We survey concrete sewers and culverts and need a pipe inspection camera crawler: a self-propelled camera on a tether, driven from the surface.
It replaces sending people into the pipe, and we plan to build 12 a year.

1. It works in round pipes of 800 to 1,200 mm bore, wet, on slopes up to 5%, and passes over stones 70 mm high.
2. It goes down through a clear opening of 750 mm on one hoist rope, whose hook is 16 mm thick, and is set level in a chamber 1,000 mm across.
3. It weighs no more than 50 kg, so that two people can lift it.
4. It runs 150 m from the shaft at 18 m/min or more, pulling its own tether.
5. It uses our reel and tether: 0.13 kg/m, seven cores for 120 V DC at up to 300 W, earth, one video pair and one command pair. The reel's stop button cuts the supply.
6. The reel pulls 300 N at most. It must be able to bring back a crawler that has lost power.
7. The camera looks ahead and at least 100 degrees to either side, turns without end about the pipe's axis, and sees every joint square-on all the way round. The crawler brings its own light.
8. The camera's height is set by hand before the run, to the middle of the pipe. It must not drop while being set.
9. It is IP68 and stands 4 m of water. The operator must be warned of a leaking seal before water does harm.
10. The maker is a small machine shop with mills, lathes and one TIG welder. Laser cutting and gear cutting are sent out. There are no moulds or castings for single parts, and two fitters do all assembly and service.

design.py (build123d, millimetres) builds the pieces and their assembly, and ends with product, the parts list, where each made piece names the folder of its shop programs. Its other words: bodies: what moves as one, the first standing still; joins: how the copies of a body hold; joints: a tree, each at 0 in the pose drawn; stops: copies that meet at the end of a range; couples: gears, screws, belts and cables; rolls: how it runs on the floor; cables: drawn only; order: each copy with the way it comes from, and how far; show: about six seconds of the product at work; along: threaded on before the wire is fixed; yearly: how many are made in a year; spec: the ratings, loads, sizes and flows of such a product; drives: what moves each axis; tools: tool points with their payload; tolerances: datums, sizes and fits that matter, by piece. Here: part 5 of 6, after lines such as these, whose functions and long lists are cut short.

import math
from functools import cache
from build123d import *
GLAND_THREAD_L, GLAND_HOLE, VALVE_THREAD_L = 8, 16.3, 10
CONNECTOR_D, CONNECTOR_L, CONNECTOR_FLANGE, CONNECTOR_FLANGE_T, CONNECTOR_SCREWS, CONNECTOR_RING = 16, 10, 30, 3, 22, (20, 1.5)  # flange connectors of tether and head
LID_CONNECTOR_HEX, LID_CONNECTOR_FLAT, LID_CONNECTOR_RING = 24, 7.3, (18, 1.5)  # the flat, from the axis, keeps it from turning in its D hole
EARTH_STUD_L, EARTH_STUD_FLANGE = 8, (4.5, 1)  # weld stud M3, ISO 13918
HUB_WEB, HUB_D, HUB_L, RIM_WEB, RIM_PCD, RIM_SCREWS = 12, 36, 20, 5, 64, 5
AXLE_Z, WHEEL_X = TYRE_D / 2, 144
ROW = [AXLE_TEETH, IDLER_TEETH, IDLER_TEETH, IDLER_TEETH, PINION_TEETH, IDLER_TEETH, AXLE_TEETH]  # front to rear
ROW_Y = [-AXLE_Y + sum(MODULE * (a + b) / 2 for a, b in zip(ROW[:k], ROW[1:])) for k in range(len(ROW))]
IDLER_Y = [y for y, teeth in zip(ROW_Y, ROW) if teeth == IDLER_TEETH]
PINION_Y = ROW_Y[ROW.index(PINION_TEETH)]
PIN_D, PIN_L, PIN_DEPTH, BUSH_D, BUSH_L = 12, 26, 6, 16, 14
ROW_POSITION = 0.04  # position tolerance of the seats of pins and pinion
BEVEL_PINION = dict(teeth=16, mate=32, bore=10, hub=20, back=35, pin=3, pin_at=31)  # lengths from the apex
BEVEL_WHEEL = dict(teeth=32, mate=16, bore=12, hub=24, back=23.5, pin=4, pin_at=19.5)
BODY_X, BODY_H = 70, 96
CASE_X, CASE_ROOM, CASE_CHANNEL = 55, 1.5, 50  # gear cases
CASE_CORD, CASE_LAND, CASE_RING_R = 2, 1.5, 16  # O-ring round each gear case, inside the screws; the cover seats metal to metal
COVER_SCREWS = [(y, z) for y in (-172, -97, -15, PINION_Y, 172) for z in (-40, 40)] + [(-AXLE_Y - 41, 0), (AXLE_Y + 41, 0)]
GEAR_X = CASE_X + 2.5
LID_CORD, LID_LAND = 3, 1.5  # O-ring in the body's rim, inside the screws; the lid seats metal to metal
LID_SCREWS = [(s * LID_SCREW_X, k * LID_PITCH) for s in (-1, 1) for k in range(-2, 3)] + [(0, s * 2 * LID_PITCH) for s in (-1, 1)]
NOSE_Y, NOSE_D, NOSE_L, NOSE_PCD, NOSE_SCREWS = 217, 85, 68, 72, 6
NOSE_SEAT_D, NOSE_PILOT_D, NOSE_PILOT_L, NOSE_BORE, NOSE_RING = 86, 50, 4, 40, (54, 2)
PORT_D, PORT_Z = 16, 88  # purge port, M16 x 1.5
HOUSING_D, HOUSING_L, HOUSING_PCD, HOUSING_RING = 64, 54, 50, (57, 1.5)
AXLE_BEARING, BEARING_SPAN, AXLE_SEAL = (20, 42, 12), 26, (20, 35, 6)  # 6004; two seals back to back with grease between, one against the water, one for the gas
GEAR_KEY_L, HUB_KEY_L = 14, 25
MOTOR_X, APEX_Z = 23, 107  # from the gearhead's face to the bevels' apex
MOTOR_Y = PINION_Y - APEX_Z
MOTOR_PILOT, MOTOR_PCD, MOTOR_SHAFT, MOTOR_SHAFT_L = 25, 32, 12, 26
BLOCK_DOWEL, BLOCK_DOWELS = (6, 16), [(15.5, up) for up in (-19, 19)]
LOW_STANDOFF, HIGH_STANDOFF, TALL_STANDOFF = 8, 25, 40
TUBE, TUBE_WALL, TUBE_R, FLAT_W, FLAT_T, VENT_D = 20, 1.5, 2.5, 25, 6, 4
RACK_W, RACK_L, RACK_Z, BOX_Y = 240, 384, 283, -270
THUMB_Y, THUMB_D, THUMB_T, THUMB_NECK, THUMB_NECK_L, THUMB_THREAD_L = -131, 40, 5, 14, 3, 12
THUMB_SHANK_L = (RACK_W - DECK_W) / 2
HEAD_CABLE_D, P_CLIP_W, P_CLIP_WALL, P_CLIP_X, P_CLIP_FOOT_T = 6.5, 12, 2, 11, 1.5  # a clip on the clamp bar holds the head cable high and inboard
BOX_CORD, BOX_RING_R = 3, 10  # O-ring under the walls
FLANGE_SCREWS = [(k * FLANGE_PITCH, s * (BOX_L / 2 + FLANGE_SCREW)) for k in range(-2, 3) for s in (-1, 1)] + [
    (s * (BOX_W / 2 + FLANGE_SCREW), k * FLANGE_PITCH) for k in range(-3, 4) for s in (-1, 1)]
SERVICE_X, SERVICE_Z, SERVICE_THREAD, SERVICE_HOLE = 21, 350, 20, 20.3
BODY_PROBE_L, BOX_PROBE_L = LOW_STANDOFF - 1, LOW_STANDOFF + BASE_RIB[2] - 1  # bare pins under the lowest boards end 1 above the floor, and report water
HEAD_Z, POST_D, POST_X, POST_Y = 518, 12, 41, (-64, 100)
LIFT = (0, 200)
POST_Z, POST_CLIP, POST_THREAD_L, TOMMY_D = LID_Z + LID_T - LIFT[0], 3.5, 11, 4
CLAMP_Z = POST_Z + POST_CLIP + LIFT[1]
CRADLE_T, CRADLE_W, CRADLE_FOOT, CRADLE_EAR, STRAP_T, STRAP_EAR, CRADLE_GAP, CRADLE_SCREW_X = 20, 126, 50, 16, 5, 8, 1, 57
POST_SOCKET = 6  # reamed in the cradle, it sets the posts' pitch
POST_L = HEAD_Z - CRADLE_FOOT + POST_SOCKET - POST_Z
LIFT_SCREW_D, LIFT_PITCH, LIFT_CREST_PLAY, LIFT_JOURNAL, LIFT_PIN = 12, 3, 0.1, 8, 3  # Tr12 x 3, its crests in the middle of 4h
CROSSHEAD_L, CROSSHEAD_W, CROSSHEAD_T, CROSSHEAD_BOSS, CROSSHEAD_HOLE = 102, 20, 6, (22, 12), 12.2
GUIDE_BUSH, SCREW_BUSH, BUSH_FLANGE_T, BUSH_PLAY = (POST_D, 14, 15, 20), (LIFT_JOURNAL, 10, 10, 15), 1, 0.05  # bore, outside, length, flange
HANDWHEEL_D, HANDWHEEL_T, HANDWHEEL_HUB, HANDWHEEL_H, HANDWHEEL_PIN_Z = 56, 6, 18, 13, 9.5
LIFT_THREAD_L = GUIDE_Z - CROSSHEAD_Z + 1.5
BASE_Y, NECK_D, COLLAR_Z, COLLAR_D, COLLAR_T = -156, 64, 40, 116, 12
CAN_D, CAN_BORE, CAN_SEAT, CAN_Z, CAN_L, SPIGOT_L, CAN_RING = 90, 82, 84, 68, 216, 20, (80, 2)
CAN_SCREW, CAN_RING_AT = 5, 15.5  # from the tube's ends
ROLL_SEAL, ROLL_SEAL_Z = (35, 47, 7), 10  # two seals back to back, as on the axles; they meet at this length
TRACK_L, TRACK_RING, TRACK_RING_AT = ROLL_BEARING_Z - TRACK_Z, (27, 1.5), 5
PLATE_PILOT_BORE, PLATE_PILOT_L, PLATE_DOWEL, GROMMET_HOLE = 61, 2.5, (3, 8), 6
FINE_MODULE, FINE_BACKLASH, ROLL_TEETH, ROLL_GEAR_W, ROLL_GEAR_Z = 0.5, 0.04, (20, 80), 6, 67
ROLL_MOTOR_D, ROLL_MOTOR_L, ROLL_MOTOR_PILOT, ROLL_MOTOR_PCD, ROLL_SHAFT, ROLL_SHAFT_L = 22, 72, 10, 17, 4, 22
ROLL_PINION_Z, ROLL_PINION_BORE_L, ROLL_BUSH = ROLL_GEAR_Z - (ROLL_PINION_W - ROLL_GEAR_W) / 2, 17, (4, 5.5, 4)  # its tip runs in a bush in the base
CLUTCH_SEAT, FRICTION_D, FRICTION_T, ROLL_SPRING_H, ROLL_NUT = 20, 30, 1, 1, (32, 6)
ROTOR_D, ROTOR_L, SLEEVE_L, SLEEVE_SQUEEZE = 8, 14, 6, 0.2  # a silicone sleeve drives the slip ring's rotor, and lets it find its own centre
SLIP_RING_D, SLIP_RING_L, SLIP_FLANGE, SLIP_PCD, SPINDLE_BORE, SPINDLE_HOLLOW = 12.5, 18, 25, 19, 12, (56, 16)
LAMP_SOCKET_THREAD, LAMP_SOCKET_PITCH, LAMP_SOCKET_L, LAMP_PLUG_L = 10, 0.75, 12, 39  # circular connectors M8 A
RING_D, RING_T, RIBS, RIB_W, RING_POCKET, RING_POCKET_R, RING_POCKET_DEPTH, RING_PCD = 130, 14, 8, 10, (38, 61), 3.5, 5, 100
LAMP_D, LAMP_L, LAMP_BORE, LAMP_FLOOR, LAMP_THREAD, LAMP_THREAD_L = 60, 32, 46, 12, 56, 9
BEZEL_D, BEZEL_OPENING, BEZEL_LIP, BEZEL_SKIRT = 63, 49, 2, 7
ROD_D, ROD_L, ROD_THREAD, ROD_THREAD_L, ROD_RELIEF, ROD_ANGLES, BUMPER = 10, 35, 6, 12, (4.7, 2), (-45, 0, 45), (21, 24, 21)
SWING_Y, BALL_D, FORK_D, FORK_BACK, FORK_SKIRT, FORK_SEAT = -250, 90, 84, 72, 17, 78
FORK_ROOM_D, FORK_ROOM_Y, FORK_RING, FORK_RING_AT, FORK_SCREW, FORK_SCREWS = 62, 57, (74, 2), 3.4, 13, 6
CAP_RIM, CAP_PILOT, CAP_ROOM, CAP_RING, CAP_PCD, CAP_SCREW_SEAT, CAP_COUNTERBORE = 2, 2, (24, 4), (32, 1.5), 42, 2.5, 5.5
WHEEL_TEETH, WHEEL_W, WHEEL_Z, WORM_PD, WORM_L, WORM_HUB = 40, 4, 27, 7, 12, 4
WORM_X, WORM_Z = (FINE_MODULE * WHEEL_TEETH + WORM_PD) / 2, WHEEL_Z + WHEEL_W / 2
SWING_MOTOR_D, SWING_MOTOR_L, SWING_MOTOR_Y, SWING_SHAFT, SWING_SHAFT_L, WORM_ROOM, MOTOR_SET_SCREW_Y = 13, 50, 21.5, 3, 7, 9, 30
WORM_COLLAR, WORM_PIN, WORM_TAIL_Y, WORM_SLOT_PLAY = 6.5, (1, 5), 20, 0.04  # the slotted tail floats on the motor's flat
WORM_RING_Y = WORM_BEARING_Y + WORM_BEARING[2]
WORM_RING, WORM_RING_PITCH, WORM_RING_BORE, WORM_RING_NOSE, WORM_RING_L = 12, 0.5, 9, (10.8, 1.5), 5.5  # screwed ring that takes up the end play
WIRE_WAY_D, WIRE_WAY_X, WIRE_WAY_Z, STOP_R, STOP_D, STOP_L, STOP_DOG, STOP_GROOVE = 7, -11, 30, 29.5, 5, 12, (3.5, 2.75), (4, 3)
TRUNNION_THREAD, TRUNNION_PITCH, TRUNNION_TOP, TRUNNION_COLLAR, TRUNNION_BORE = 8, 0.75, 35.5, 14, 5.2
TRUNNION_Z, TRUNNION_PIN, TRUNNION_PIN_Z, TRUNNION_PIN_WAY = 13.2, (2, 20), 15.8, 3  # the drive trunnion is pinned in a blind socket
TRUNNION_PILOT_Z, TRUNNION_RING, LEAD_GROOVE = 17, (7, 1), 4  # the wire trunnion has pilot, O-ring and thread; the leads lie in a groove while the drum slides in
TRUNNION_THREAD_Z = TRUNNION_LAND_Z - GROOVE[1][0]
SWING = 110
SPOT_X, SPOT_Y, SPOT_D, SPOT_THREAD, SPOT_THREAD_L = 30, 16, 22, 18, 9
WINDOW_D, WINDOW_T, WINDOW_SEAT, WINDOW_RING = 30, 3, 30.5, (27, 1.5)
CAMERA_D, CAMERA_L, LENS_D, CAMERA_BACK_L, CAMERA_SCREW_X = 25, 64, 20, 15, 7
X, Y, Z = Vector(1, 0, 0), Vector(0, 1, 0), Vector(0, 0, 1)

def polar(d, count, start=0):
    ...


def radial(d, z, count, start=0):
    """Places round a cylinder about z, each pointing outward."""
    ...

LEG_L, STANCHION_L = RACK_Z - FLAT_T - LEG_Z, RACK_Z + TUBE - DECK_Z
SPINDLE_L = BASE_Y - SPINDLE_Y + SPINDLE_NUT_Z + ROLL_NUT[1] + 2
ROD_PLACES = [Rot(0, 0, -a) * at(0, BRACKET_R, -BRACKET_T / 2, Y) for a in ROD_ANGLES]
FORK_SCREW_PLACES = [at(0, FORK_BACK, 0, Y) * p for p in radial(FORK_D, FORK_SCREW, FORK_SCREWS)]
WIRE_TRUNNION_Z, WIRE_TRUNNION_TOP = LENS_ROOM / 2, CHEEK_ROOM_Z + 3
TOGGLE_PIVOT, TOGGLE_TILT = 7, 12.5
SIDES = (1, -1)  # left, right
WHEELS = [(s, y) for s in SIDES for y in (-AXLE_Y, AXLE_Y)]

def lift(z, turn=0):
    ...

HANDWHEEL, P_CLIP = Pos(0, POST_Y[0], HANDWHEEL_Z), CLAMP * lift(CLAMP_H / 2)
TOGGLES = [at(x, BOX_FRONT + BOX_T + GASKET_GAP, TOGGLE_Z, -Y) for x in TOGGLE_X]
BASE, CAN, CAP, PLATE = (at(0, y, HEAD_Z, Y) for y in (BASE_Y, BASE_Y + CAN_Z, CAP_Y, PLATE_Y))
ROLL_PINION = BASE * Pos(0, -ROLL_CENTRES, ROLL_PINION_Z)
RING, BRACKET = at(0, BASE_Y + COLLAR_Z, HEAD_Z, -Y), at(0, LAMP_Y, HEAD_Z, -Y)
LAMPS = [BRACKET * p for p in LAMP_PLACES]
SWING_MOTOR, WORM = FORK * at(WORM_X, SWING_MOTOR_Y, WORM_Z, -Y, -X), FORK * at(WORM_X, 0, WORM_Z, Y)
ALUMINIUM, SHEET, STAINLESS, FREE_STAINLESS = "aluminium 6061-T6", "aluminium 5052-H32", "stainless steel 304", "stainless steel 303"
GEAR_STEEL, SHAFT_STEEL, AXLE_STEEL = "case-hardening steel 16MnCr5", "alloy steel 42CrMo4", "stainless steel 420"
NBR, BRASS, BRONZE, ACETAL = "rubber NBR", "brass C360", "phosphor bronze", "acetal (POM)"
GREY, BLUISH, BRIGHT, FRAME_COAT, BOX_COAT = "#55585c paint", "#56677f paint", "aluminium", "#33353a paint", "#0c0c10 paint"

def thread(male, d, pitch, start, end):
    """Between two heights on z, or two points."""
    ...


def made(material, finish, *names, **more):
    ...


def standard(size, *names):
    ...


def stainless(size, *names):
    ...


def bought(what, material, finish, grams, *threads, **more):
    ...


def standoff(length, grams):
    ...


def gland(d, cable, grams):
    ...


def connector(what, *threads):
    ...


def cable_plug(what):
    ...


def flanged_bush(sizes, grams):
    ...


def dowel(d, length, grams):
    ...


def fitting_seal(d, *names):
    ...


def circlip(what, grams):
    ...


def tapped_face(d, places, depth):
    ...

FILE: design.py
DRIVE_MOTOR = "planetary gear motor 42 mm, 48 V 73 W, 10700 rpm, 108:1, with Hall encoder"
CLUTCH = "electromagnetic tooth clutch 48 V 6 W, 10 N m, open without power"  # so that the reel can pull a dead crawler home
ROTATION_MOTOR = "planetary gear motor 22 mm, 12 V 4 W, 256:1"
SWING_GEAR_MOTOR = "planetary gear motor 13 mm, 12 V 2.5 W, 67:1"
TYRE = "pneumatic tyre 4.10/3.50-4 with inner tube, diamond tread, 265 x 90, 135 kg"
THIN_BEARING, SMALL_BEARING = "thin section bearing 30 x 42 x 7, radial, 2.9 kN", "ball bearing 6700 ZZ, 10 x 15 x 4"
NOSE_BALLS, PLUG_THREAD = "ball bearing 693 ZZ, 3 x 8 x 4", (18, 1)
SHELL_THREAD, SHANK_THREAD = thread(True, *PLUG_THREAD, 6, 16), thread(True, CONNECTOR_D, 1.5, 0, -CONNECTOR_L)
SLIP_RING, TOGGLE = "capsule slip ring 12.5 mm, 12 ways of 2 A, rated for HD video", "sealed toggle switch M6, on-off, SPST, 3 A 250 V"

PIECES = {
    **made(ALUMINIUM, GREY, "Body", "Gear cover", "Lid", "Nose", "Rear plate", "Mount block", "Wheel hub", "Outer rim", "Strap"),
    **made(ALUMINIUM, "black paint", "Clamp bar", "Guide bar", "Handwheel"),
    **made(ALUMINIUM, BLUISH, "Axle housing"),
    **made(ALUMINIUM, BRIGHT, "Drive block", "Bevel carrier", "Box base", "Camera tube", "End cap", "Head base", "Bearing spacer", "Inner spacer", "Motor plate", "Ring",
           "Fork cap", "Drum bezel", "Drum back"),
    **made(ALUMINIUM, BRIGHT, "Spindle", threads=[thread(True, CLUTCH_SEAT, 1, SPINDLE_L, SPINDLE_L - ROLL_NUT[1] - 3)]),
    **made(ALUMINIUM, BRIGHT, "Fork", threads=[thread(False, WORM_RING, WORM_RING_PITCH, (WORM_X, SWING_MOTOR_Y, WORM_Z), (WORM_X, WORM_RING_Y + 2 * WORM_RING_PITCH, WORM_Z))]),
    **made(ALUMINIUM, GREY, "Cradle",
           threads=[thread(False, 8, 1.25, *((s * POST_X, POST_SOCKET + depth - CRADLE_FOOT, 0) for depth in (0, POST_THREAD_L + 2))) for s in SIDES]),
    **made(ALUMINIUM, BLUISH, "Lamp bracket", threads=[thread(False, ROD_THREAD, 1, tuple(p.position), tuple((p * lift(-ROD_THREAD_L - 2)).position)) for p in ROD_PLACES]),
    **made(ALUMINIUM, BRIGHT, "Lamp body", threads=[thread(True, LAMP_THREAD, 1, LAMP_L, LAMP_L - LAMP_THREAD_L + 1)]),
    **made(ALUMINIUM, BRIGHT, "Lamp bezel", threads=[thread(False, LAMP_THREAD, 1, 0, BEZEL_SKIRT + 2)]),
    **made(ALUMINIUM, BRIGHT, "Drum", threads=[thread(False, TRUNNION_THREAD, TRUNNION_PITCH, -TRUNNION_THREAD_Z, -WIRE_TRUNNION_Z)]),
    **made(GEAR_STEEL, "steel", "Pinion shaft", "Idler", "Axle gear"),
    **made(SHAFT_STEEL, "steel", "Bevel shaft"),
    **made(AXLE_STEEL, "stainless steel", "Axle", "Seal sleeve"),
    **made("PA12", "white plastic", "Bevel guard"),
    **made(BRASS, "brass", "Rotation gear", "Rotation pinion"),
    **made(BRASS, "brass", "Worm ring", threads=[thread(True, WORM_RING, WORM_RING_PITCH, WORM_RING_NOSE[1], WORM_RING_L)]),
    **made(BRONZE, "bronze", "Idler bush"),
    **made(BRONZE, "bronze", "Crosshead", threads=[thread(False, LIFT_SCREW_D, LIFT_PITCH, 0, CROSSHEAD_BOSS[1])]),
    **made(NBR, "black rubber", "Lamp gasket", "Window gasket"),
    **made(STAINLESS, FRAME_COAT, "Deck rail", "Deck end", "Deck cross", "Front hanger", "Rear hanger", "Leg", "Saddle", "Lifting lug", "Sling lug",
           "Front column", "Column", "Rack rail", "Rack end", "Rack cross", "Rack bush"),
    **made(STAINLESS, FRAME_COAT, "Stanchion", threads=[thread(False, 6, 1, *[(0, s * FLAT_T / 2, STANCHION_L - TUBE / 2) for s in SIDES])]),
    **made(STAINLESS, "stainless steel", "Lamp cross", "Pressure washer"),
    **made(STAINLESS, "stainless steel", "Post", threads=[thread(True, 8, 1.25, POST_L + POST_THREAD_L, POST_L + 2.5)]),
    **made(FREE_STAINLESS, "stainless steel", "Thumb screw", threads=[thread(True, 6, 1, -THUMB_SHANK_L, THUMB_THREAD_L - THUMB_SHANK_L)]),
    **made(FREE_STAINLESS, "stainless steel", "Guard rod",
           threads=[thread(True, ROD_THREAD, 1, -ROD_THREAD_L, -ROD_RELIEF[1]), thread(True, ROD_THREAD, 1, ROD_L + ROD_THREAD_L, ROD_L + ROD_RELIEF[1])]),
    **made(FREE_STAINLESS, "stainless steel", "Drive trunnion", threads=[thread(True, TRUNNION_THREAD, TRUNNION_PITCH, TRUNNION_TOP, WHEEL_Z + WHEEL_W)]),
    **made(FREE_STAINLESS, "stainless steel", "Wire trunnion", threads=[thread(True, TRUNNION_THREAD, TRUNNION_PITCH, WIRE_TRUNNION_Z, TRUNNION_THREAD_Z)]),
    **made(FREE_STAINLESS, "stainless steel", "Worm shaft"),
    **made(ACETAL, "#8d9096 plastic", "Bumper", threads=[thread(False, ROD_THREAD, 1, 0, ROD_THREAD_L + 2)]),
    **made(SHEET, "#9a7468 paint", "Deck plate"),
    **made(SHEET, BOX_COAT, "Box wrap", "Box side", "Box rib", "Box flange"),
    **made(SHEET, "white paint", "Legend plate", "Type plate"),
    **made("FR4", "green plastic", "Drive board", "Power board", "Lamp board", "Link board", "Head board", "Fork board"),

    **stainless("ISO4762 M2.5x5", "Slip ring screw"),
    **stainless("ISO4762 M2.5x6", "Rotation motor screw"),
    **stainless("ISO4762 M2.5x12", "Reader screw"),
    **stainless("ISO4762 M3x6", "Drive board screw", "Box board screw", "Head board screw", "Fork board screw", "Earth screw"),
    **stainless("ISO4762 M3x8", "Flange screw", "Motor plate screw", "Connector screw", "Guard screw"),
    **stainless("ISO4762 M3x16", "Clutch screw"),
    **stainless("ISO4762 M4x8", "Converter screw"),
    **stainless("ISO4762 M4x12", "Cover screw", "Block screw", "Motor screw"),
    **stainless("ISO4762 M4x20", "Lamp screw"),
    **stainless("ISO4762 M5x10", "Cable clip screw"),
    **stainless("ISO4762 M5x16", "Hanger screw"),
    **stainless("ISO4762 M5x20", "Strap screw"),
    **stainless("ISO4762 M5x30", "Ring screw"),
    **stainless("ISO4762 M6x16", "Rim screw"),
    **stainless("ISO4762 M6x35", "Clamp bar screw"),
    **stainless("ISO4762 M6x50", "Rear screw"),
    **stainless("ISO4762 M6x80", "End screw"),
    **stainless("ISO4762 M8x30", "Mount screw"),
    **stainless("ISO7380 M2.5x8", "Cap screw", "Drum screw"),
    **stainless("ISO7380 M2.5x12", "Camera screw"),
    **stainless("ISO7380 M3x6", "LED screw"),
    **stainless("ISO7380 M3x8", "Fork screw"),
    **stainless("ISO7380 M4x8", "Tube screw"),
    **stainless("TAPPING 4.2x9.5", "Deck screw"),
    **stainless("ISO7380 M4x12", "Lid screw"),
    **stainless("ISO10642 M4x14", "Housing screw"),
    **stainless("ISO4017 M6x20", "Rack bolt"),
    **stainless("ISO4017 M8x20", "Axle bolt"),
    **stainless("ISO4017 M8x25", "Hanger bolt"),
    **stainless("ISO4026 M3x4", "Pinion set screw"),
    **stainless("ISO7040 M6", "Clamp bar nut"),
    **stainless("ISO4032 M3", "Earth nut"),
    **stainless("ISO4032 M8", "Towing nut"),
    **stainless("ISO7089 M8", "Hanger washer"),
    **standard("NYLON M2.5", "Sealing washer"),
    **standard("MAGNET 4x2", "Swing magnet"),  # ordered magnetised across its diameter
    **standard("BEARING 6004", "Axle bearing inner", "Axle bearing outer"),
    **standard("BEARING 6901", "Pinion bearing inner", "Pinion bearing outer"),
    **standard("BEARING 6000", "Bevel bearing inner", "Bevel bearing outer"),
    **standard("BEARING 685", "Worm bearing inner", "Worm bearing outer"),
    **{name: {"bought": "ORING {}x{}".format(*ring), "material": NBR} for name, ring in (
        ("End O-ring", NOSE_RING), ("Housing O-ring", HOUSING_RING), ("Tube O-ring", CAN_RING), ("Fork O-ring", FORK_RING),
        ("Cap O-ring", CAP_RING), ("Drum O-ring", WINDOW_RING), ("Trunnion O-ring", TRUNNION_RING), ("Sleeve O-ring", TRACK_RING),
        ("Connector O-ring", CONNECTOR_RING), ("Lid connector O-ring", LID_CONNECTOR_RING))},
    "Cover O-ring": bought(f"O-ring 345 x {CASE_CORD}, nbr", NBR, "black rubber", 4.3),
    "Lid O-ring": bought(f"O-ring 270 x {LID_CORD}, nbr", NBR, "black rubber", 7.6),
    "Box O-ring": bought(f"O-ring 305 x {BOX_CORD}, nbr", NBR, "black rubber", 8.5),

    **fitting_seal(6, "Toggle seal"),
    **fitting_seal(8, "Valve seal"),
    **fitting_seal(LAMP_SOCKET_THREAD, "Lamp socket seal"),
    **fitting_seal(12, "Lamp gland seal"),
    **fitting_seal(16, "Port seal", "Trunk gland seal", "Relief valve seal"),
    **fitting_seal(SPOT_THREAD, "Spot seal"),
    **fitting_seal(SERVICE_THREAD, "Service seal"),
    "Idler pin": bought(f"hardened dowel pin {PIN_D} m6 x {PIN_L}, steel, ISO 8734", "hardened steel, 60 HRC", "steel", 23),
    "Block dowel": bought("hardened dowel pin with pulling thread {} m6 x {}, steel, ISO 8735".format(*BLOCK_DOWEL), "hardened steel, 60 HRC", "steel", 3),
    "Plate dowel": dowel(*PLATE_DOWEL, 0.4),
    "Trunnion pin": dowel(*TRUNNION_PIN, 0.5),
    "Worm pin": bought("spring pin ISO 8752 {}x{}".format(*WORM_PIN), "spring steel", "steel", 0.02),
    "Motor set screw": bought("soft-tipped set screw M3 x 4, stainless", STAINLESS, "stainless steel", 0.2, thread(True, 3, 0.5, 0, -4)),
    "Earth stud": bought(f"weld stud M3 x {EARTH_STUD_L}, ISO 13918 PT, aluminium", "aluminium", "aluminium", 0.2, thread(True, 3, 0.5, EARTH_STUD_L, EARTH_STUD_FLANGE[1])),
    "Stop screw": bought(f"set screw with dog point ISO 4028 M{STOP_D} x {STOP_L}, stainless", STAINLESS, "stainless steel", 1.3, thread(True, STOP_D, 0.8, 0, STOP_DOG[1] - STOP_L)),
    "Earth tag": bought("crimp ring terminal M3, toothed, 0.5-1.5 mm2", "copper", "tin", 0.6),
    "Axle washer": bought("large washer ISO7093 M8, 24 x 2, stainless", STAINLESS, "stainless steel", 6.3),
    "Rack washer": bought("heavy washer DIN 7349 for M6, 17 x 3, stainless", STAINLESS, "stainless steel", 4.6),
    "Rivet nut": bought("blind rivet nut M6, reduced head, sheet 0.5-3, stainless", STAINLESS, "stainless steel", 3.4, thread(False, 6, 1, -4.5, -11)),
    "Towing eye": bought("eye bolt DIN580 M8, 140 kg, stainless", STAINLESS, "stainless steel", 47, thread(True, 8, 1.25, 0, -13)),
    "Clamping lever": bought("adjustable clamping lever M6 x 25, lever 45 mm, stainless stud", STAINLESS, "black paint", 39, thread(True, 6, 1, 0, -25)),
    **dict.fromkeys(("Body standoff", "Box standoff", "Head standoff", "Fork standoff"), standoff(LOW_STANDOFF, 1.8)),
    "Drive board standoff": standoff(HIGH_STANDOFF, 5.5),
    "Link board standoff": standoff(TALL_STANDOFF, 8.8),
    "Gear key": bought(f"parallel key DIN 6885 A 6 x 6 x {GEAR_KEY_L}", "steel C45", "steel", 3.6),
    "Hub key": bought(f"parallel key DIN 6885 A 6 x 6 x {HUB_KEY_L}, stainless", "stainless steel 316", "stainless steel", 6.7),
    "Bevel pinion pin": bought("spring pin ISO 8752 3x20", "spring steel", "steel", 0.7),
    "Bevel wheel pin": bought("spring pin ISO 8752 4x24", "spring steel", "steel", 1.4),
    "Handwheel pin": bought(f"spring pin ISO 8752 {LIFT_PIN}x{HANDWHEEL_HUB}, stainless", "stainless spring steel 301", "stainless steel", 0.6),
    "Axle circlip": circlip("shaft circlip DIN 471 18 x 1.2, groove 17 x 1.3", 1.1),
    "Post circlip": bought("shaft circlip DIN 471 12 x 1, groove 11.5 x 1.1, stainless", "stainless spring steel 301", "stainless steel", 0.5, flexible=True),
    "Bore circlip": circlip("bore snap ring SB 42 x 1.5, without lugs, groove 43.2 x 1.6", 3.4),
    "Seal circlip": bought("bore snap ring SB 47 x 1.5, without lugs, groove 48.2 x 1.6, stainless", "stainless spring steel 301", "stainless steel", 3.8, flexible=True),
    "Spindle snap ring": circlip("snap ring SW 30 x 1.5, groove 29.2 x 1.6", 2.6),
    "Guide bush": flanged_bush(GUIDE_BUSH, 1.1),
    "Screw bush": flanged_bush(SCREW_BUSH, 0.5),
    "Pinion bush": bought("wrapped composite bush {} x {} x {}".format(*ROLL_BUSH), "steel", "steel", 0.3),
    "Lift screw": bought(f"trapezoidal lead screw Tr{LIFT_SCREW_D} x {LIFT_PITCH}, stainless, end machined to order", STAINLESS, "stainless steel", 160,
                         thread(True, LIFT_SCREW_D, LIFT_PITCH, -LIFT_THREAD_L, 0)),
    "Axle seal": bought("pressure shaft seal {} x {} x {}, type BABSL, nbr, stainless spring, 10 bar".format(*AXLE_SEAL), NBR, "black rubber", 9),
    "Rotation seal": bought("pressure shaft seal {} x {} x {}, type BABSL, nbr, stainless spring, 10 bar".format(*ROLL_SEAL), NBR, "black rubber", 11),
    "Trunnion seal": bought("rotary shaft seal 10 x 13 x 2, spring-energised PTFE lip", "PTFE", "black plastic", 0.2),
    "Rotation bearing inner": bought(THIN_BEARING, "bearing steel 100Cr6", "steel", 10),
    "Rotation bearing outer": bought(THIN_BEARING, "bearing steel 100Cr6", "steel", 16),
    "Trunnion bearing inner": bought(SMALL_BEARING, "bearing steel 100Cr6", "steel", 0.8),
    "Trunnion bearing outer": bought(SMALL_BEARING, "bearing steel 100Cr6", "steel", 1.2),
    "Worm nose bearing inner": bought(NOSE_BALLS, "bearing steel 100Cr6", "steel", 0.3),
    "Worm nose bearing outer": bought(NOSE_BALLS, "bearing steel 100Cr6", "steel", 0.5),
    "Friction washer": bought("friction lining 20.2 x 30 x 1", "phenolic laminate", "brown plastic", 0.6),
    "Rotation disc spring": bought("disc spring 30 x 20.4 x 0.6, free height 1.4, 270 N", "spring steel", "blackened steel", 1.8, flexible=True),
    "Swing disc spring": bought("disc spring DIN 2093 B, 16 x 8.2 x 0.6, 410 N", "spring steel", "blackened steel", 0.7, flexible=True),
    "Spindle nut": bought("self-locking slotted nut M20 x 1", "steel C45", "zinc steel", 20, thread(False, CLUTCH_SEAT, 1, 0, ROLL_NUT[1])),
    "Trunnion nut": bought("slotted round nut M8x0.75, 11 wide, 2 thick, brass", "brass", "brass", 0.7, thread(False, TRUNNION_THREAD, TRUNNION_PITCH, 0, 2)),
    "Tyre": bought(TYRE, "rubber", "black rubber", 850),
    "Inner tube": bought(TYRE, "butyl rubber", "black rubber", 190, flexible=True),

    "Drive motor": bought(DRIVE_MOTOR, "steel", "steel", 790, *tapped_face(4, polar(MOTOR_PCD, 4, 45), -8)),
    "Drive motor shaft": bought(DRIVE_MOTOR, "steel", "steel", 32),
    "Clutch case": bought(CLUTCH, "steel", "zinc steel", 170),
    "Clutch rotor": bought(CLUTCH, "steel", "steel", 105),
    "Bevel pinion": bought("straight bevel gear, module 1.5, 16 teeth, 2:1, hardened, bore 10", "alloy steel 42CrMo4", "blackened steel", 33),
    "Bevel wheel": bought("straight bevel gear, module 1.5, 32 teeth, 2:1, hardened, bore 12", "alloy steel 42CrMo4", "blackened steel", 77),
    "Rotation motor": bought(ROTATION_MOTOR, "steel", "steel", 120, *tapped_face(2.5, polar(ROLL_MOTOR_PCD, 2), -5)),
    "Rotation motor shaft": bought(ROTATION_MOTOR, "steel", "steel", 2.8),
    "Swing motor": bought(SWING_GEAR_MOTOR, "steel", "steel", 36),
    "Swing motor shaft": bought(SWING_GEAR_MOTOR, "steel", "steel", 0.8),
    "Worm": bought("worm, module 0.5, one start, right hand, hardened, bore 3, with pin hole", "case-hardening steel 16MnCr5", "steel", 3),
    "Worm wheel": bought("worm wheel, module 0.5, 40 teeth, right hand, bore 8", "phosphor bronze", "bronze", 9),
    "Encoder ring": bought("multipole ring magnet 30 x 40 x 4 with index", "ferrite", "black plastic", 8),
    "Encoder reader": bought("magnetic encoder read head 5 V 0.1 W", "PA6-GF30", "black plastic", 2),
    "Swing sensor": bought("magnetic angle sensor module, 12 bit, 5 V 0.05 W", "FR4", "green plastic", 1),
    "Slip ring stator": bought(SLIP_RING, "PA6-GF30", "black plastic", 8),
    "Slip ring rotor": bought(SLIP_RING, "PA6-GF30", "black plastic", 3),
    "Rotor sleeve": bought(f"silicone sleeve {ROTOR_D - SLEEVE_SQUEEZE} x {SPINDLE_BORE + SLEEVE_SQUEEZE} x {SLEEVE_L}, 50 Shore A", "silicone", "red rubber", 0.5),
    "Camera": bought("full-HD zoom camera module 12 V 2 W", "aluminium", "black plastic", 45, *tapped_face(2.5, polar(2 * CAMERA_SCREW_X, 2), 6)),
    "Window": bought("toughened glass window 30 x 3", "glass", "clear", 5.3),
    "Spot light": bought("sealed LED spot light M18 x 1, 12 V 3 W", "aluminium", "white plastic", 8, thread(True, SPOT_THREAD, 1, 0, -SPOT_THREAD_L)),
    "Lamp LED": bought("COB LED on a 44 mm aluminium board, 10 W 30 V, 900 lm", "aluminium", "white plastic", 7),
    "Reflector": bought("LED reflector 46 x 18, 40 degrees", "aluminium", "white plastic", 3),
    "Lamp glass": bought("toughened glass window 54 x 3", "glass", "clear", 17),
    "Drive converter": bought("isolated DC-DC converter, 66 to 160 V in, 48 V 350 W out", "aluminium", "black paint", 380),
    "Service converter": bought("isolated DC-DC converter, 66 to 160 V in, 12 V 50 W out", "aluminium", "black paint", 290),
    "Toggle switch": bought(TOGGLE, "brass", "nickel", 3.4, thread(True, 6, 0.75, 0.5, 9)),
    "Toggle lever": bought(TOGGLE, "brass", "chrome", 0.9),
    "Toggle nut": bought("panel nut M6 x 0.75, 8 across flats", "brass", "nickel", 0.4, thread(False, 6, 0.75, 0, 2)),
    "Service socket": bought("sealed circular panel socket M20, 7 pins, 5 A", "brass", "chrome", 45, thread(True, SERVICE_THREAD, 1, 0, -12), thread(True, 22, 1, 10, 22)),
    "Service nut": bought("panel nut M20 x 1, 24 across flats", "brass", "nickel", 4.7, thread(False, SERVICE_THREAD, 1, 0, 3)),
    "Service cap": bought("screw cap M22 x 1 for a circular socket", "brass", "chrome", 45, thread(False, 22, 1, 11, 22)),
    "Tether connector": connector("watertight bulkhead connector with square flange, 6 pins and earth, 300 V 5 A"),
    "Tether coupling": bought("latching wire-to-wire coupling, 7 ways, 300 V 5 A, on an adhesive base", "PA6", "white plastic", 8),
    "Body probe": bought(f"surface-mount pin header, 2 gold-plated pins, {BODY_PROBE_L} high", "brass", "brass", 0.2),
    "Box probe": bought(f"surface-mount pin header, 2 gold-plated pins, {BOX_PROBE_L} high", "brass", "brass", 0.2),
    "Supply connector": connector("watertight bulkhead connector M16, 6 sockets and earth, 300 V 5 A", SHANK_THREAD, SHELL_THREAD),
    "Supply plug": cable_plug("watertight cable plug, 6 pins and earth, 300 V 5 A"),
    "Drive connector": connector("watertight bulkhead connector M16, 4 pins, 60 V 10 A", SHANK_THREAD, SHELL_THREAD),
    "Drive plug": cable_plug("watertight cable plug, 4 sockets, 60 V 10 A"),
    "Head connector": connector("watertight bulkhead connector with square flange, 14 pins, 60 V 3 A", SHELL_THREAD),
    "Head plug": cable_plug("watertight cable plug, 14 sockets, 60 V 3 A"),
    "Lamp socket": bought("sealed circular panel socket M8 A, 3 sockets, 60 V 3 A, IP68", "brass", "nickel", 6,
                          thread(True, LAMP_SOCKET_THREAD, LAMP_SOCKET_PITCH, 0, -LAMP_SOCKET_L), thread(False, 8, 1, 3, -4)),
    "Lamp plug": bought("sealed circular cable plug M8 A, 3 pins, straight, 60 V 3 A, IP68", "PA6", "black plastic", 9, thread(True, 8, 1, 3, -3.5)),
    "Trunk gland": gland(16, "5 to 9", 27),
    "Grommet": bought("rubber grommet for a 6 mm hole in 3 mm plate, bore 3.5", NBR, "black rubber", 0.2),
    **dict.fromkeys(("Gland nut", "Connector nut"), bought("gland locknut M16 x 1.5", "brass", "nickel", 2.5, thread(False, 16, 1.5, 0, 2.8))),
    "Lamp gland": gland(12, "3 to 6", 14),
    "Purge plug": bought("screw plug DIN 910 M16 x 1.5, bronze", "phosphor bronze", "copper", 41, thread(True, PORT_D, 1.5, 0, -12)),
    "Gas valve": bought("filling valve M8 x 1 with cap, 2 bar", "brass", "brass", 12, thread(True, 8, 1, 0, -VALVE_THREAD_L)),  # body, box and head are charged to 0.2 bar, and each reports its pressure
    "Relief valve": bought("pressure relief valve M16 x 1.5, opens at 0.35 bar, passes 100 l/min at 0.45 bar, tight against water from outside", "stainless steel 316", "stainless steel", 34,
                           thread(True, 16, 1.5, 0, -GLAND_THREAD_L)),  # it keeps the hood under the 0.5 bar that it bears
    "Cable clip": bought(f"rubber-lined P-clip DIN 3016 for a {HEAD_CABLE_D} mm cable, band {P_CLIP_W}, stainless", STAINLESS, "stainless steel", 4),
    "Valve nut": bought("panel nut M8 x 1, 11 across flats", "brass", "nickel", 1.2, thread(False, 8, 1, 0, 2.5)),
}


def lot(name, each=1, k=0):
    """The names of the k-th lot of so many copies."""
    return [f"{name}-{k * each + i + 1}" for i in range(each)]


def ones(*names, k=0):
    return [f"{name}-{k + 1}" for name in names]


def pairs(how, *names, count=1):
    """Joins of the same-numbered copies of two pieces."""
    return [[*ones(*names, k=k), how] for k in range(count)]


def star(how, hub, *lots):
    return [[name, hub, how] for names in lots for name in names]


def put(names, way, travel=60):
    return {"put": [names] if isinstance(names, str) else names, "from": [round(v, 6) for v in way], "travel": travel}


def group(name, first, *steps):
    return {"group": name, "steps": [{"put": [first] if isinstance(first, str) else first}, *steps]}


def outward(place):
    return Plane(place).z_dir


SIDE_NAMES = ("left", "right")
WHEEL_NAMES = [f"{s} {end} wheel" for s in SIDE_NAMES for end in ("front", "rear")]
ROWS = [[f"{s} front wheel", *(f"{s} idler {k}" for k in (1, 2, 3)), f"{s} pinion", f"{s} idler 4", f"{s} rear wheel"] for s in SIDE_NAMES]
ROW_GEARS = [[f"Axle gear-{2 * n + 1}", *lot("Idler", 4, n)[:3], f"Pinion shaft-{n + 1}", f"Idler-{4 * n + 4}", f"Axle gear-{2 * n + 2}"] for n in range(2)]

BODIES = {
    "chassis": ["Body-1"],
    **{name: [*ones("Axle", "Axle gear", "Gear key", "Axle circlip", "Hub key", "Wheel hub", "Outer rim", "Tyre", "Inner tube", "Axle washer", "Axle bolt", k=k),
              *lot("Axle bearing inner", 2, k), *lot("Rim screw", RIM_SCREWS, k)] for k, name in enumerate(WHEEL_NAMES)},
    **{f"{s} idler {i + 1}": ones("Idler", "Idler bush", k=4 * n + i) for n, s in enumerate(SIDE_NAMES) for i in range(4)},
    **{f"{s} pinion": [*ones("Pinion shaft", "Bevel wheel", "Bevel wheel pin", k=n), *lot("Pinion bearing inner", 2, n)] for n, s in enumerate(SIDE_NAMES)},
    **{f"{s} motor shaft": [*ones("Drive motor shaft", "Clutch rotor", "Bevel shaft", "Bevel pinion", "Bevel pinion pin", k=n), *lot("Bevel bearing inner", 2, n)]
       for n, s in enumerate(SIDE_NAMES)},
    **{f"toggle {k + 1}": ones("Toggle lever", k=k) for k in range(2)},
    "handwheel": ones("Lift screw", "Handwheel", "Handwheel pin"),
    "head": [*ones("Head base", "Camera tube", "End cap", "Head connector", "Head plug", "Head board", "Seal circlip", "Bearing spacer", "Bore circlip", "Crosshead",
                   "Encoder reader", "Motor plate", "Plate dowel", "Pinion bush", "Grommet", "Rotation motor", "Slip ring stator", "Ring", "Lamp bracket"),
             *ones("Connector O-ring", "Valve seal", "Gas valve", k=1), *lot("Connector screw", 4, 1),
             *(copy for names, each in (
                 (("Cradle", "Strap", "Tube O-ring", "Rotation seal", "Rotation bearing outer", "Reader screw", "Rotation motor screw", "Slip ring screw"), 2),
                 (("Guard rod", "Bumper"), 3),
                 (("Post", "Strap screw", "Head standoff", "Head board screw", "Motor plate screw", "Lamp socket seal", "Lamp socket", "Lamp plug", "Lamp body", "Lamp gland",
                   "Lamp gland seal", "Lamp LED", "Reflector", "Lamp glass", "Lamp cross", "Lamp bezel"), 4),
                 (("Post circlip",), 6),
                 (("Tube screw", "Ring screw", "LED screw", "Lamp gasket"), 8),
                 (("Lamp screw",), 12)) for name in names for copy in lot(name, each))],
    "rotation pinion": ones("Rotation motor shaft", "Rotation pinion", "Pinion set screw"),
    "fork": [*ones("Fork", "Spindle", "Seal sleeve", "Sleeve O-ring", "Fork O-ring", "Inner spacer", "Spindle snap ring", "Encoder ring", "Rotation gear", "Pressure washer", "Rotation disc spring", "Spindle nut",
                   "Slip ring rotor", "Rotor sleeve", "Fork board", "Swing sensor", "Stop screw", "Swing motor", "Motor set screw", "Worm nose bearing outer", "Worm bearing outer", "Worm ring"),
             *(copy for name in ("Rotation bearing inner", "Friction washer", "Trunnion seal", "Trunnion bearing outer", "Fork cap", "Cap O-ring", "Fork standoff", "Fork board screw")
               for copy in lot(name, 2)), *lot("Fork screw", FORK_SCREWS), *lot("Cap screw", 8)],
    "worm": ones("Swing motor shaft", "Worm", "Worm shaft", "Worm pin", "Worm nose bearing inner", "Worm bearing inner"),
    "drum": [*ones("Drum", "Drive trunnion", "Trunnion pin", "Wire trunnion", "Trunnion O-ring", "Worm wheel", "Swing disc spring", "Trunnion nut", "Swing magnet", "Window",
                   "Window gasket", "Drum bezel", "Drum back", "Camera"),
             *(copy for name in ("Trunnion bearing inner", "Spot seal", "Spot light", "Drum O-ring", "Sealing washer", "Camera screw") for copy in lot(name, 2)), *lot("Drum screw", 8)],
}

JOINS = [
    *star("press", "Body-1", lot("Idler pin", 8)),
    *star("glue", "Body-1", lot("Block dowel", 4)), *pairs("glue", "Plate dowel", "Head base"),  # retaining compound keeps the m6 dowels in their H7 holes
    *pairs("press", "Idler bush", "Idler", count=8),
    *(join for k in range(4) for join in star("press", f"Axle housing-{k + 1}", lot("Axle seal", 2, k))),
    *(join for k in range(4) for join in star("press", f"Axle-{k + 1}", lot("Axle bearing inner", 2, k))),
    *(join for n in range(2) for join in star("press", f"Pinion shaft-{n + 1}", lot("Pinion bearing inner", 2, n))),
    *(join for n in range(2) for join in star("press", f"Bevel shaft-{n + 1}", lot("Bevel bearing inner", 2, n))),
    *pairs("press", "Bevel wheel pin", "Bevel wheel", count=2),
    *pairs("press", "Bevel pinion pin", "Bevel pinion", count=2),
    *pairs("snap", "Axle circlip", "Axle", count=4),
    *pairs("glue", "Type plate", "Nose"), *pairs("glue", "Tether coupling", "Lid"),
    *pairs("glue", "Body probe", "Drive board"), *pairs("glue", "Box probe", "Lamp board"),  # soldered
    ["Earth stud-1", "Lid-1", "weld"], ["Earth stud-2", "Box wrap-1", "weld"],
    *(join for rail in lot("Deck rail", 2) for join in star("weld", rail, lot("Deck end", 2), lot("Deck cross", 3))),
    *pairs("weld", "Stanchion", "Deck rail", count=2),
    *pairs("weld", "Lifting lug", "Deck rail", count=2),
    ["Front hanger-1", "Deck cross-1", "weld"], *star("weld", "Deck end-2", ones("Rear hanger", "Sling lug")),
    ["Front column-1", "Deck cross-2", "weld"], ["Column-1", "Deck cross-3", "weld"],
    *star("weld", "Deck end-1", lot("Leg", 3)), *star("weld", "Saddle-1", lot("Leg", 3)),
    *(join for rail in lot("Rack rail", 2) for join in star("weld", rail, lot("Rack end", 2), lot("Rack cross"))),
    *pairs("weld", "Rack bush", "Rack rail", count=2),  # tacked with the rack on the deck, so that they line up with the stanchions
    *([f"Rivet nut-{k + 1}", tube, "crimp"] for k, tube in enumerate(2 * lot("Rack end", 2) + 2 * lot("Rack cross"))),
    *star("weld", "Box wrap-1", lot("Box side", 2), lot("Box rib", 2)), *star("weld", "Box flange-1", lot("Box side", 2), lot("Box wrap")),
    *(join for rib in lot("Box rib", 2) for join in star("weld", rib, lot("Box side", 2), lot("Box flange"))),
    *star("glue", "Box wrap-1", lot("Legend plate", 4)),
    *star("press", "Guide bar-1", lot("Guide bush", 4), lot("Screw bush")), *pairs("press", "Handwheel pin", "Handwheel"),
    *([f"Post circlip-{k + 1}", f"Post-{k % 4 + 1}", "snap"] for k in range(6)),
    *star("clamp", "Camera tube-1", lot("Strap", 2)),
    *star("press", "Head base-1", lot("Rotation seal", 2), ones("Pinion bush")), *star("snap", "Head base-1", ones("Bore circlip", "Seal circlip")),
    *pairs("snap", "Spindle snap ring", "Spindle"), *pairs("snap", "Grommet", "Motor plate"),
    *star("press", "Spindle-1", lot("Rotation bearing inner", 2)),
    *pairs("glue", "Seal sleeve", "Spindle"),  # retaining compound: it slides over the bearings' journal without scoring it
    *pairs("glue", "Encoder ring", "Spindle"), *star("press", "Rotor sleeve-1", ones("Slip ring rotor", "Spindle")),
    *star("press", "Fork-1", lot("Trunnion seal", 2), lot("Trunnion bearing outer", 2)),
    *pairs("glue", "Swing sensor", "Fork cap"), *pairs("glue", "Swing magnet", "Drive trunnion"),
    *pairs("press", "Worm pin", "Worm shaft"), *pairs("press", "Trunnion pin", "Drum"),
    # Removable thread lock is on every screw; listed are those that it seals, that turn, or whose setting it keeps
    *pairs("glue", "Axle bolt", "Axle", count=4), *pairs("glue", "Trunnion nut", "Drive trunnion"), *star("glue", "Lamp bracket-1", lot("Guard rod", 3)),
    *star("glue", "Drum-1", ones("Drive trunnion", "Wire trunnion")), *star("glue", "Fork-1", ones("Motor set screw", "Stop screw", "Worm ring")),
]


def bored_in_line(*points):
    return [{"at": list(p), "size": "H7", "position": ROW_POSITION} for p in points]


# The seats of a gear row are finished with the boring head in one set-up, in the body as in the cover, so that any cover goes onto any body's pins
TOLERANCES = {
    "Body": {"general": "ISO 2768-mK", "features": bored_in_line(*((s * (CASE_X - PIN_DEPTH / 2), y, 0) for s in SIDES for y in (*IDLER_Y, PINION_Y)))},
    "Gear cover": {"general": "ISO 2768-mK", "datums": [[0, BODY_H / 2 - 2, 0], *([y, 0, PIN_DEPTH / 2] for y in (PINION_Y, IDLER_Y[0]))],
                   "features": bored_in_line(*((y, 0, PIN_DEPTH / 2) for y in (*IDLER_Y, PINION_Y)))},
}


def hinge(name, on, place, axis, moves=None, **more):
    return {"name": name, "type": "hinge", "on": on, "moves": moves or name, "at": list(place), "axis": list(axis), **more}


JOINTS = [
    *(hinge(name, "chassis", (s * (WHEEL_X if "wheel" in name else GEAR_X), y, AXLE_Z), X) for s, row in zip(SIDES, ROWS) for name, y in zip(row, ROW_Y)),
    *(hinge(f"{name} motor shaft", "chassis", (s * MOTOR_X, MOTOR_Y, AXLE_Z), Y) for s, name in zip(SIDES, SIDE_NAMES)),
    {"name": "head height", "type": "slide", "on": "chassis", "moves": "head", "at": [0, POST_Y[0], CLAMP_Z], "axis": list(Z), "range": list(LIFT),
     "holds_by": ["Clamp bar-1", "Post-3"]},
    hinge("handwheel", "chassis", HANDWHEEL.position, Z, range=[-360 * LIFT[1] / LIFT_PITCH, 0], holds_by=ones("Lift screw", "Crosshead")),
    hinge("head rotation", "head", (0, BASE_Y, HEAD_Z), Y, "fork"),
    hinge("rotation pinion", "head", ROLL_PINION.position, Y),
    hinge("head swing", "fork", (0, SWING_Y, HEAD_Z), Z, "drum", range=[-SWING, SWING]),  # the controller's range; the stop screw meets the ends of its track half a degree further
    hinge("worm", "fork", SWING_MOTOR.position, Y),
    *(hinge(f"toggle {k + 1}", "chassis", (p * lift(TOGGLE_PIVOT)).position, Z, range=[0, 2 * TOGGLE_TILT], holds_by=ones("Toggle lever", "Toggle switch", k=k))
      for k, p in enumerate(TOGGLES)),
]

COUPLES = [
    *({"follows": row[k + 1], "drive": row[k], "ratio": -ROW[k] / ROW[k + 1], "between": [gears[k + 1], gears[k]]}
      for row, gears in zip(ROWS, ROW_GEARS) for k in range(len(ROW) - 1)),
    *({"follows": f"{name} motor shaft", "drive": f"{name} pinion", "ratio": s * BEVEL_WHEEL["teeth"] / BEVEL_PINION["teeth"], "between": ones("Bevel pinion", "Bevel wheel", k=n)}
      for n, (s, name) in enumerate(zip(SIDES, SIDE_NAMES))),
    {"follows": "head height", "drive": "handwheel", "ratio": -LIFT_PITCH / 360, "between": ones("Crosshead", "Lift screw")},
    {"follows": "rotation pinion", "drive": "head rotation", "ratio": -ROLL_TEETH[1] / ROLL_TEETH[0], "between": ones("Rotation pinion", "Rotation gear")},
    {"follows": "worm", "drive": "head swing", "ratio": -WHEEL_TEETH, "between": ones("Worm", "Worm wheel")},
]


# ---- Order of assembly
def bearing(name, k):
    return ones(f"{name} inner", f"{name} outer", k=k)


def axle_steps(k, out):
    return [
        group(f"housing {k + 1}", f"Axle housing-{k + 1}", *in_turn(-out, 70, *lot("Axle seal", 2, k))),
        group(f"axle {k + 1}", f"Axle-{k + 1}", put(bearing("Axle bearing", 2 * k), -out), put(bearing("Axle bearing", 2 * k + 1), out, 80),
              put(f"@housing {k + 1}", out, 100), put(f"Housing O-ring-{k + 1}", -out, 40), put(f"Gear key-{k + 1}", Y, 40)),
    ]


def side_steps(n, out):
    one, name, ends = lambda piece: f"{piece}-{n + 1}", SIDE_NAMES[n], (2 * n, 2 * n + 1)
    return [
        group(f"{name} bevel", one("Bevel shaft"), put(bearing("Bevel bearing", 2 * n), -Y, 30), put(bearing("Bevel bearing", 2 * n + 1), Y, 30),
              put(one("Bevel carrier"), Y), put(one("Bevel pinion"), Y, 30), put(one("Bevel pinion pin"), Z, 50)),
        group(f"{name} drive", one("Drive block"), put(ones("Drive motor", "Drive motor shaft", k=n), -Y, 40), put(lot("Motor screw", 4, n), Y),
              put(ones("Clutch case", "Clutch rotor", k=n), Y), put(f"@{name} bevel", Y, 30), put(lot("Clutch screw", 4, n), Y)),
        put(f"@{name} drive", Z, 90), put(lot("Block dowel", 2, n), out), put(lot("Block screw", 4, n), out),
        group(f"{name} pinion", one("Pinion shaft"), put(bearing("Pinion bearing", 2 * n), -out, 30), put(bearing("Pinion bearing", 2 * n + 1), out, 30)),
        {"put": [one("Bevel wheel")], "path": [[0, 10, 0], [0, 0, 90]]}, put(f"@{name} pinion", out), put(one("Bevel wheel pin"), Z, 80),
        put(lot("Idler pin", 4, n), out),
        *(step for k in range(4 * n, 4 * n + 4) for step in (group(f"idler {k + 1}", f"Idler-{k + 1}", put(f"Idler bush-{k + 1}", out, 20)), put(f"@idler {k + 1}", out))),
        put(one("Cover O-ring"), out),
        *(step for k in ends for step in axle_steps(k, out)),
        group(f"{name} cover", one("Gear cover"), *(step for k in ends for step in (
            put(f"@axle {k + 1}", out), put(lot("Housing screw", 4, k), -out), put(f"Axle gear-{k + 1}", -out, 40), put(f"Axle circlip-{k + 1}", -out, 20)))),
        put(f"@{name} cover", out), put(lot("Cover screw", len(COVER_SCREWS), n), out, 110),
    ]


def wheel_steps(k, out):
    one = lambda piece: f"{piece}-{k + 1}"
    return [
        group(f"wheel {k + 1}", one("Wheel hub"), put(ones("Tyre", "Inner tube", k=k), out, 80), put(one("Outer rim"), out), put(lot("Rim screw", RIM_SCREWS, k), out, 70)),
        put(one("Hub key"), Y, 30), put(f"@wheel {k + 1}", out, 100), put(one("Axle washer"), out), put(one("Axle bolt"), out),
    ]


def lamp_steps(k):
    one, gaskets = lambda piece: f"{piece}-{k + 1}", lot("Lamp gasket", 2, k)
    return group(f"lamp {k + 1}", one("Lamp body"), *in_turn(Y, 20, one("Lamp gland seal"), one("Lamp gland")), put(one("Lamp LED"), -Y, 30), put(lot("LED screw", 2, k), -Y, 30),
                 *(put(name, -Y, 30) for name in (one("Reflector"), gaskets[0], one("Lamp glass"), gaskets[1], one("Lamp cross"), one("Lamp bezel"))))


def radially(name, places, first=0):
    return [put(f"{name}-{first + k + 1}", outward(p), 40) for k, p in enumerate(places)]


def in_turn(way, travel, *names):
    return [put(name, way, travel) for name in names]


TRACTOR = [
    {"put": ["Body-1"]},
    *side_steps(0, X), *side_steps(1, -X),
    group("nose", "Nose-1", put("End O-ring-1", Y, 20), *in_turn(-Y, 20, *ones("Port seal", "Purge plug")), put("Type plate-1", Z, 30)),
    put("@nose", -Y), put(lot("End screw", NOSE_SCREWS), -Y, 150),
    group("rear plate", "Rear plate-1", put("End O-ring-2", -Y, 20), *in_turn(Y, 40, "Connector O-ring-1", "Tether connector-1", lot("Connector screw", 4)),
          *in_turn(-Y, 60, *ones("Earth tag", "Earth screw"))),
    put("@rear plate", Y), put(lot("Rear screw", NOSE_SCREWS), Y, 100),
    group("lower drive board", "Drive board-1", put("Body probe-1", -Z, 20)),
    *in_turn(Z, 110, "Bevel guard-1", lot("Guard screw", 2), lot("Body standoff", 4), "@lower drive board", lot("Drive board standoff", 4), "Drive board-2",
             lot("Drive board screw", 4), "Lid O-ring-1"),
    group("lid", "Lid-1", put("Earth stud-1", -Z, 20), *in_turn(Z, 30, lot("Lid connector O-ring", 2), ones("Supply connector", "Drive connector"), *ones("Valve seal", "Gas valve")),
          *in_turn(-Z, 20, lot("Connector nut", 2), "Valve nut-1", "Earth tag-3", *ones("Earth nut", "Tether coupling"))),
    put("@lid", Z), put(lot("Lid screw", len(LID_SCREWS)), Z),  # its leads are long enough to be plugged while it lies beside the bay
    put(lot("Mount block", 2), Z), put(lot("Mount screw", 4), Z),
]

CARRIER = [
    group("deck", "Deck rail-1", put(lot("Deck end", 2), -X, 40), put(lot("Deck cross", 3), -X, 40), put("Deck rail-2", -X, 40),
          put(ones("Front hanger", "Rear hanger"), -Z, 20), put(lot("Leg", 3), -Y, 20), put("Saddle-1", Z, 20),
          put(ones("Stanchion", "Lifting lug"), X, 20), put(ones("Stanchion", "Lifting lug", k=1), -X, 20), put(ones("Front column", "Column"), Z, 20),
          put(["Sling lug-1", *lot("Towing eye", 2)], Y, 30), put(lot("Towing nut", 2), -Y, 20)),
    put("@deck", Z),
    *(step for k, way in enumerate((-Y, Y)) for step in in_turn(way, 90, *(lot(name, 2, k) for name in ("Hanger washer", "Hanger bolt", "Hanger screw")))),
    put("Deck plate-1", Z, 100), put(lot("Deck screw", 4), Z, 100),
    group("rack", "Rack rail-1", put(lot("Rack end", 2), -X, 40), put("Rack cross-1", -X, 40), put("Rack rail-2", -X, 40),
          put("Rack bush-1", -X, 40), put("Rack bush-2", X, 40), put(lot("Rivet nut", 4), Z, 20), put(lot("Rivet nut", 2, 2), -Z, 20)),
    put("@rack", Z, 160), put("Thumb screw-1", X), put("Thumb screw-2", -X), put(lot("Rack washer", 2, 2), -Z, 40), put(lot("Rack bolt", 2, 2), -Z, 40),
    *(group(f"stand {k + 1}", f"Cradle-{k + 1}", put(lot("Post", 2, k), -Z, 30)) for k in range(2)),
    group("lift", "Guide bar-1", put([*lot("Guide bush", 2), "Screw bush-1"], Z, 30), put([*lot("Guide bush", 2, 1), "Lift screw-1"], -Z, 40), put("Handwheel-1", Z, 30),
          put("Handwheel pin-1", Y, 40), put("@stand 1", Z, 260), *in_turn(-Z, 30, lot("Post circlip", 2, 2), "Crosshead-1", lot("Post circlip", 2))),
    group("steady", "Clamp bar-1", put(lot("Clamping lever", 2), Y, 40), put("@stand 2", Z, 260), put(lot("Post circlip", 2, 1), -Z, 30)),
    *(step for k, (name, way) in enumerate((("@lift", -Y), ("@steady", Y))) for step in (
        put(name, Z, 260), put(lot("Clamp bar screw", 2, k), way), put(lot("Clamp bar nut", 2, k), -way, 30))),
]

BOX = [
    *(group(f"switch {k + 1}", ones("Toggle switch", "Toggle lever", k=k), {"put": ones("Toggle seal", k=k), "path": [[0, -9.2, 0], [-1.3, 0, 0], [0, -20, 0]]}) for k in range(2)),
    group("hood", "Box wrap-1", put("Box side-1", X, 20), put("Box side-2", -X, 20), put(lot("Box rib", 2), -Z, 130), put("Box flange-1", -Z, 20), put("Earth stud-2", -Y, 20),
          *({"put": [f"@switch {k + 1}"], "path": [[0, 8.4, 0], [1.3, 0, 0], [0, 20, 0]]} for k in range(2)),
          {"put": lot("Toggle nut", 2), "path": [[0, -6.4, 0], [-1.3, 0, 0], [0, -20, 0]]}, put(lot("Legend plate", 4), -Y, 30),
          put("Service seal-1", -Y, 30), put("Service socket-1", -Y, 30), put("Service nut-1", Y, 20), put("Service cap-1", -Y, 30),
          *in_turn(Y, 30, lot("Trunk gland seal", 3), lot("Trunk gland", 3), *ones("Valve seal", "Gas valve", k=2), *ones("Relief valve seal", "Relief valve")),
          *({"put": names, "path": [[0, -20, 0], [0, 0, -130]]} for names in (lot("Gland nut", 4), ["Valve nut-2"], ["Earth tag-4"], ["Earth nut-2"]))),
    group("lamp board", "Lamp board-1", put("Box probe-1", -Z, 20)),
    group("box", "Box base-1", *in_turn(Z, 60, *ones("Earth tag", "Earth screw", k=1), ones("Drive converter", "Service converter"), lot("Converter screw", 8), lot("Box standoff", 8),
                                        "Power board-1", "@lamp board", lot("Link board standoff", 4), "Link board-1", lot("Box board screw", 8), "Box O-ring-1"),
          put("@hood", Z, 80), put(lot("Flange screw", len(FLANGE_SCREWS)), Z, 140)),  # the hood's leads have service loops, and are plugged while it stands beside the base
    put("@box", Z, 130), put(lot("Rack washer", 4), Z, 140), put(lot("Rack bolt", 4), Z, 150), put(ones("Supply plug", "Drive plug"), Z, 30),
]

HEAD = [
    group("camera", "Drum back-1", put("Camera-1", -Y, 20), put(lot("Sealing washer", 2), Y, 20), put(lot("Camera screw", 2), Y, 20), put("Drum O-ring-2", -Y, 80)),
    group("drum", "Drum-1", *in_turn(-Y, 40, lot("Spot seal", 2), lot("Spot light", 2), *ones("Drum O-ring", "Window", "Window gasket", "Drum bezel"), lot("Drum screw", 4)),
          put("@camera", Y, 80), put(lot("Drum screw", 4, 1), Y, 20)),
    group("worm", "Worm shaft-1", put("Worm-1", -Y, 30), put("Worm pin-1", Z, 20), put(bearing("Worm nose bearing", 0), -Y, 20), put(bearing("Worm bearing", 0), Y, 20)),
    group("wire trunnion", "Wire trunnion-1", put("Trunnion O-ring-1", Z, 10)),
    group("upper cap", "Fork cap-1", put(ones("Swing sensor", "Cap O-ring"), -Z, 20)),
    group("lower cap", "Fork cap-2", put("Cap O-ring-2", Z, 20)),
    group("fork", "Fork-1", *(step for k, way in enumerate((Z, -Z)) for step in in_turn(way, 30, f"Trunnion seal-{k + 1}", bearing("Trunnion bearing", k))),
          put("@drum", -Y, 100),  # its leads lie in their groove, and their plugs pass the trunnion's bore and the arm
          put("Drive trunnion-1", Z, 40), put("Trunnion pin-1", X, 60), *in_turn(-Z, 40, "@wire trunnion", "Stop screw-1"),
          *in_turn(Y, 110, "@worm", "Worm ring-1", ones("Swing motor", "Swing motor shaft"), lot("Fork standoff", 2), "Fork board-1", lot("Fork board screw", 2)),
          put("Motor set screw-1", Z, 20),
          {**put("Worm wheel-1", Z, 20), "lead": math.pi * WHEEL_TEETH * WORM_PD, "at": [0, SWING_Y, HEAD_Z]},
          *in_turn(Z, 20, *ones("Swing disc spring", "Trunnion nut", "Swing magnet"), "@upper cap", lot("Cap screw", 4)), *in_turn(-Z, 20, "@lower cap", lot("Cap screw", 4, 1))),
    group("motor plate", "Motor plate-1", put("Grommet-1", Y, 20), put(ones("Rotation motor", "Rotation motor shaft"), Y, 30), put(lot("Rotation motor screw", 2), -Y, 30),
          put("Rotation pinion-1", -Y, 30), put("Pinion set screw-1", X, 40), put(ones("Slip ring stator", "Slip ring rotor"), Y, 90), put(lot("Slip ring screw", 2), Y, 80),
          put("Rotor sleeve-1", -Y, 30)),
    group("end cap", "End cap-1", *in_turn(Y, 40, "Connector O-ring-2", "Head connector-1", lot("Connector screw", 4, 1), lot("Lamp socket seal", 4), lot("Lamp socket", 4),
                                           *ones("Valve seal", "Gas valve", k=1)),
          *in_turn(-Y, 30, "Tube O-ring-2", lot("Head standoff", 4), "Head board-1", lot("Head board screw", 4))),
    *(lamp_steps(k) for k in range(len(LAMPS))),
    group("spindle", "Spindle-1", *in_turn(Y, 100, *ones("Sleeve O-ring", "Seal sleeve"))),
    group("head", "Head base-1", put("Lamp bracket-1", Y), *in_turn(-Y, 70, "Ring-1", lot("Ring screw", RIBS), *lot("Rotation seal", 2), "Seal circlip-1"),
          *in_turn(Y, 90, ones("Pinion bush", "Plate dowel"), bearing("Rotation bearing", 0), ones("Bearing spacer", "Inner spacer"), bearing("Rotation bearing", 1), "Bore circlip-1"),
          put("@spindle", -Y, 100),  # a sleeve on the rear inner ring takes the force, through the inner spacer
          *in_turn(Y, 50, *ones("Spindle snap ring", "Encoder ring", "Encoder reader"), lot("Reader screw", 2), "Friction washer-1", "Rotation gear-1", "Friction washer-2",
                   *ones("Pressure washer", "Rotation disc spring", "Spindle nut"), "Tube O-ring-1", "@motor plate"), put(lot("Motor plate screw", 4), Y, 90),
          put("Camera tube-1", Y, 110), put("@end cap", Y),  # the coiled leads are drawn out, and plugged while the cap stands 100 behind the tube
          *radially("Tube screw", [CAN * p for z in (CAN_SCREW, CAN_L - CAN_SCREW) for p in radial(CAN_D, z, 4)]),
          put("Fork O-ring-1", -Y, 20), put("@fork", -Y, 30), *radially("Fork screw", FORK_SCREW_PLACES),
          *radially("Guard rod", [BRACKET * p for p in ROD_PLACES]), *radially("Bumper", [BRACKET * p for p in ROD_PLACES]),
          *(step for k in range(len(LAMPS)) for step in (put(f"@lamp {k + 1}", -Y, 200), put(lot("Lamp screw", 3, k), Y, 40)))),
    *in_turn(Z, 30, *ones("Cable clip", "Cable clip screw")),  # closed round the head cable
    put("@head", Z), put(lot("Strap", 2), Z, 150), put(lot("Strap screw", 4), Z, 160), put(["Head plug-1", *lot("Lamp plug", 4)], Y, 30),
]

ORDER = [*TRACTOR, *CARRIER, *BOX, *HEAD, *(step for k, (s, y) in enumerate(WHEELS) for step in wheel_steps(k, s * X))]


# ---- Cables
BEND, PLUG_Z, SMALL_PLUG_Z, LANE_Z, LOOP_Y = 3.2, 6, 4, AXLE_Z + 30, BOX_Y - 65


def run(body, d, *corners):
    """Points and headings of a cable that follows its corners in bends of a little over three diameters."""
    corners = [Vector(c) for c in corners]
    ways = [(b - a).normalized() for a, b in zip(corners, corners[1:])]
    points = [(corners[0], ways[0])]
    for corner, a, b in zip(corners[1:], ways, ways[1:]):
        back = BEND * d * math.tan(math.radians(a.get_angle(b)) / 2)
        points += [(corner - a * back, a), (corner + b * back, b)] if back > 0.01 else []
    return [[body, [round(v, 2) for v in p], [round(v, 4) for v in way]] for p, way in (*points, (corners[-1], ways[-1]))]


def cable(body, d, *corners, then=(), finish="black rubber"):
    return {"d": d, "finish": finish, "through": run(body, d, *corners) + (run(then[0], d, *then[1:]) if then else [])}


def spot(place, x=0, y=0, z=0):
    return (place * Pos(x, y, z)).position


def plug(board, socket, rise, height=PLUG_Z):
    """A lead's end in its socket, and the corner above it."""
    return [spot(board, *socket, math.copysign(height, rise)), spot(board, *socket, rise)]
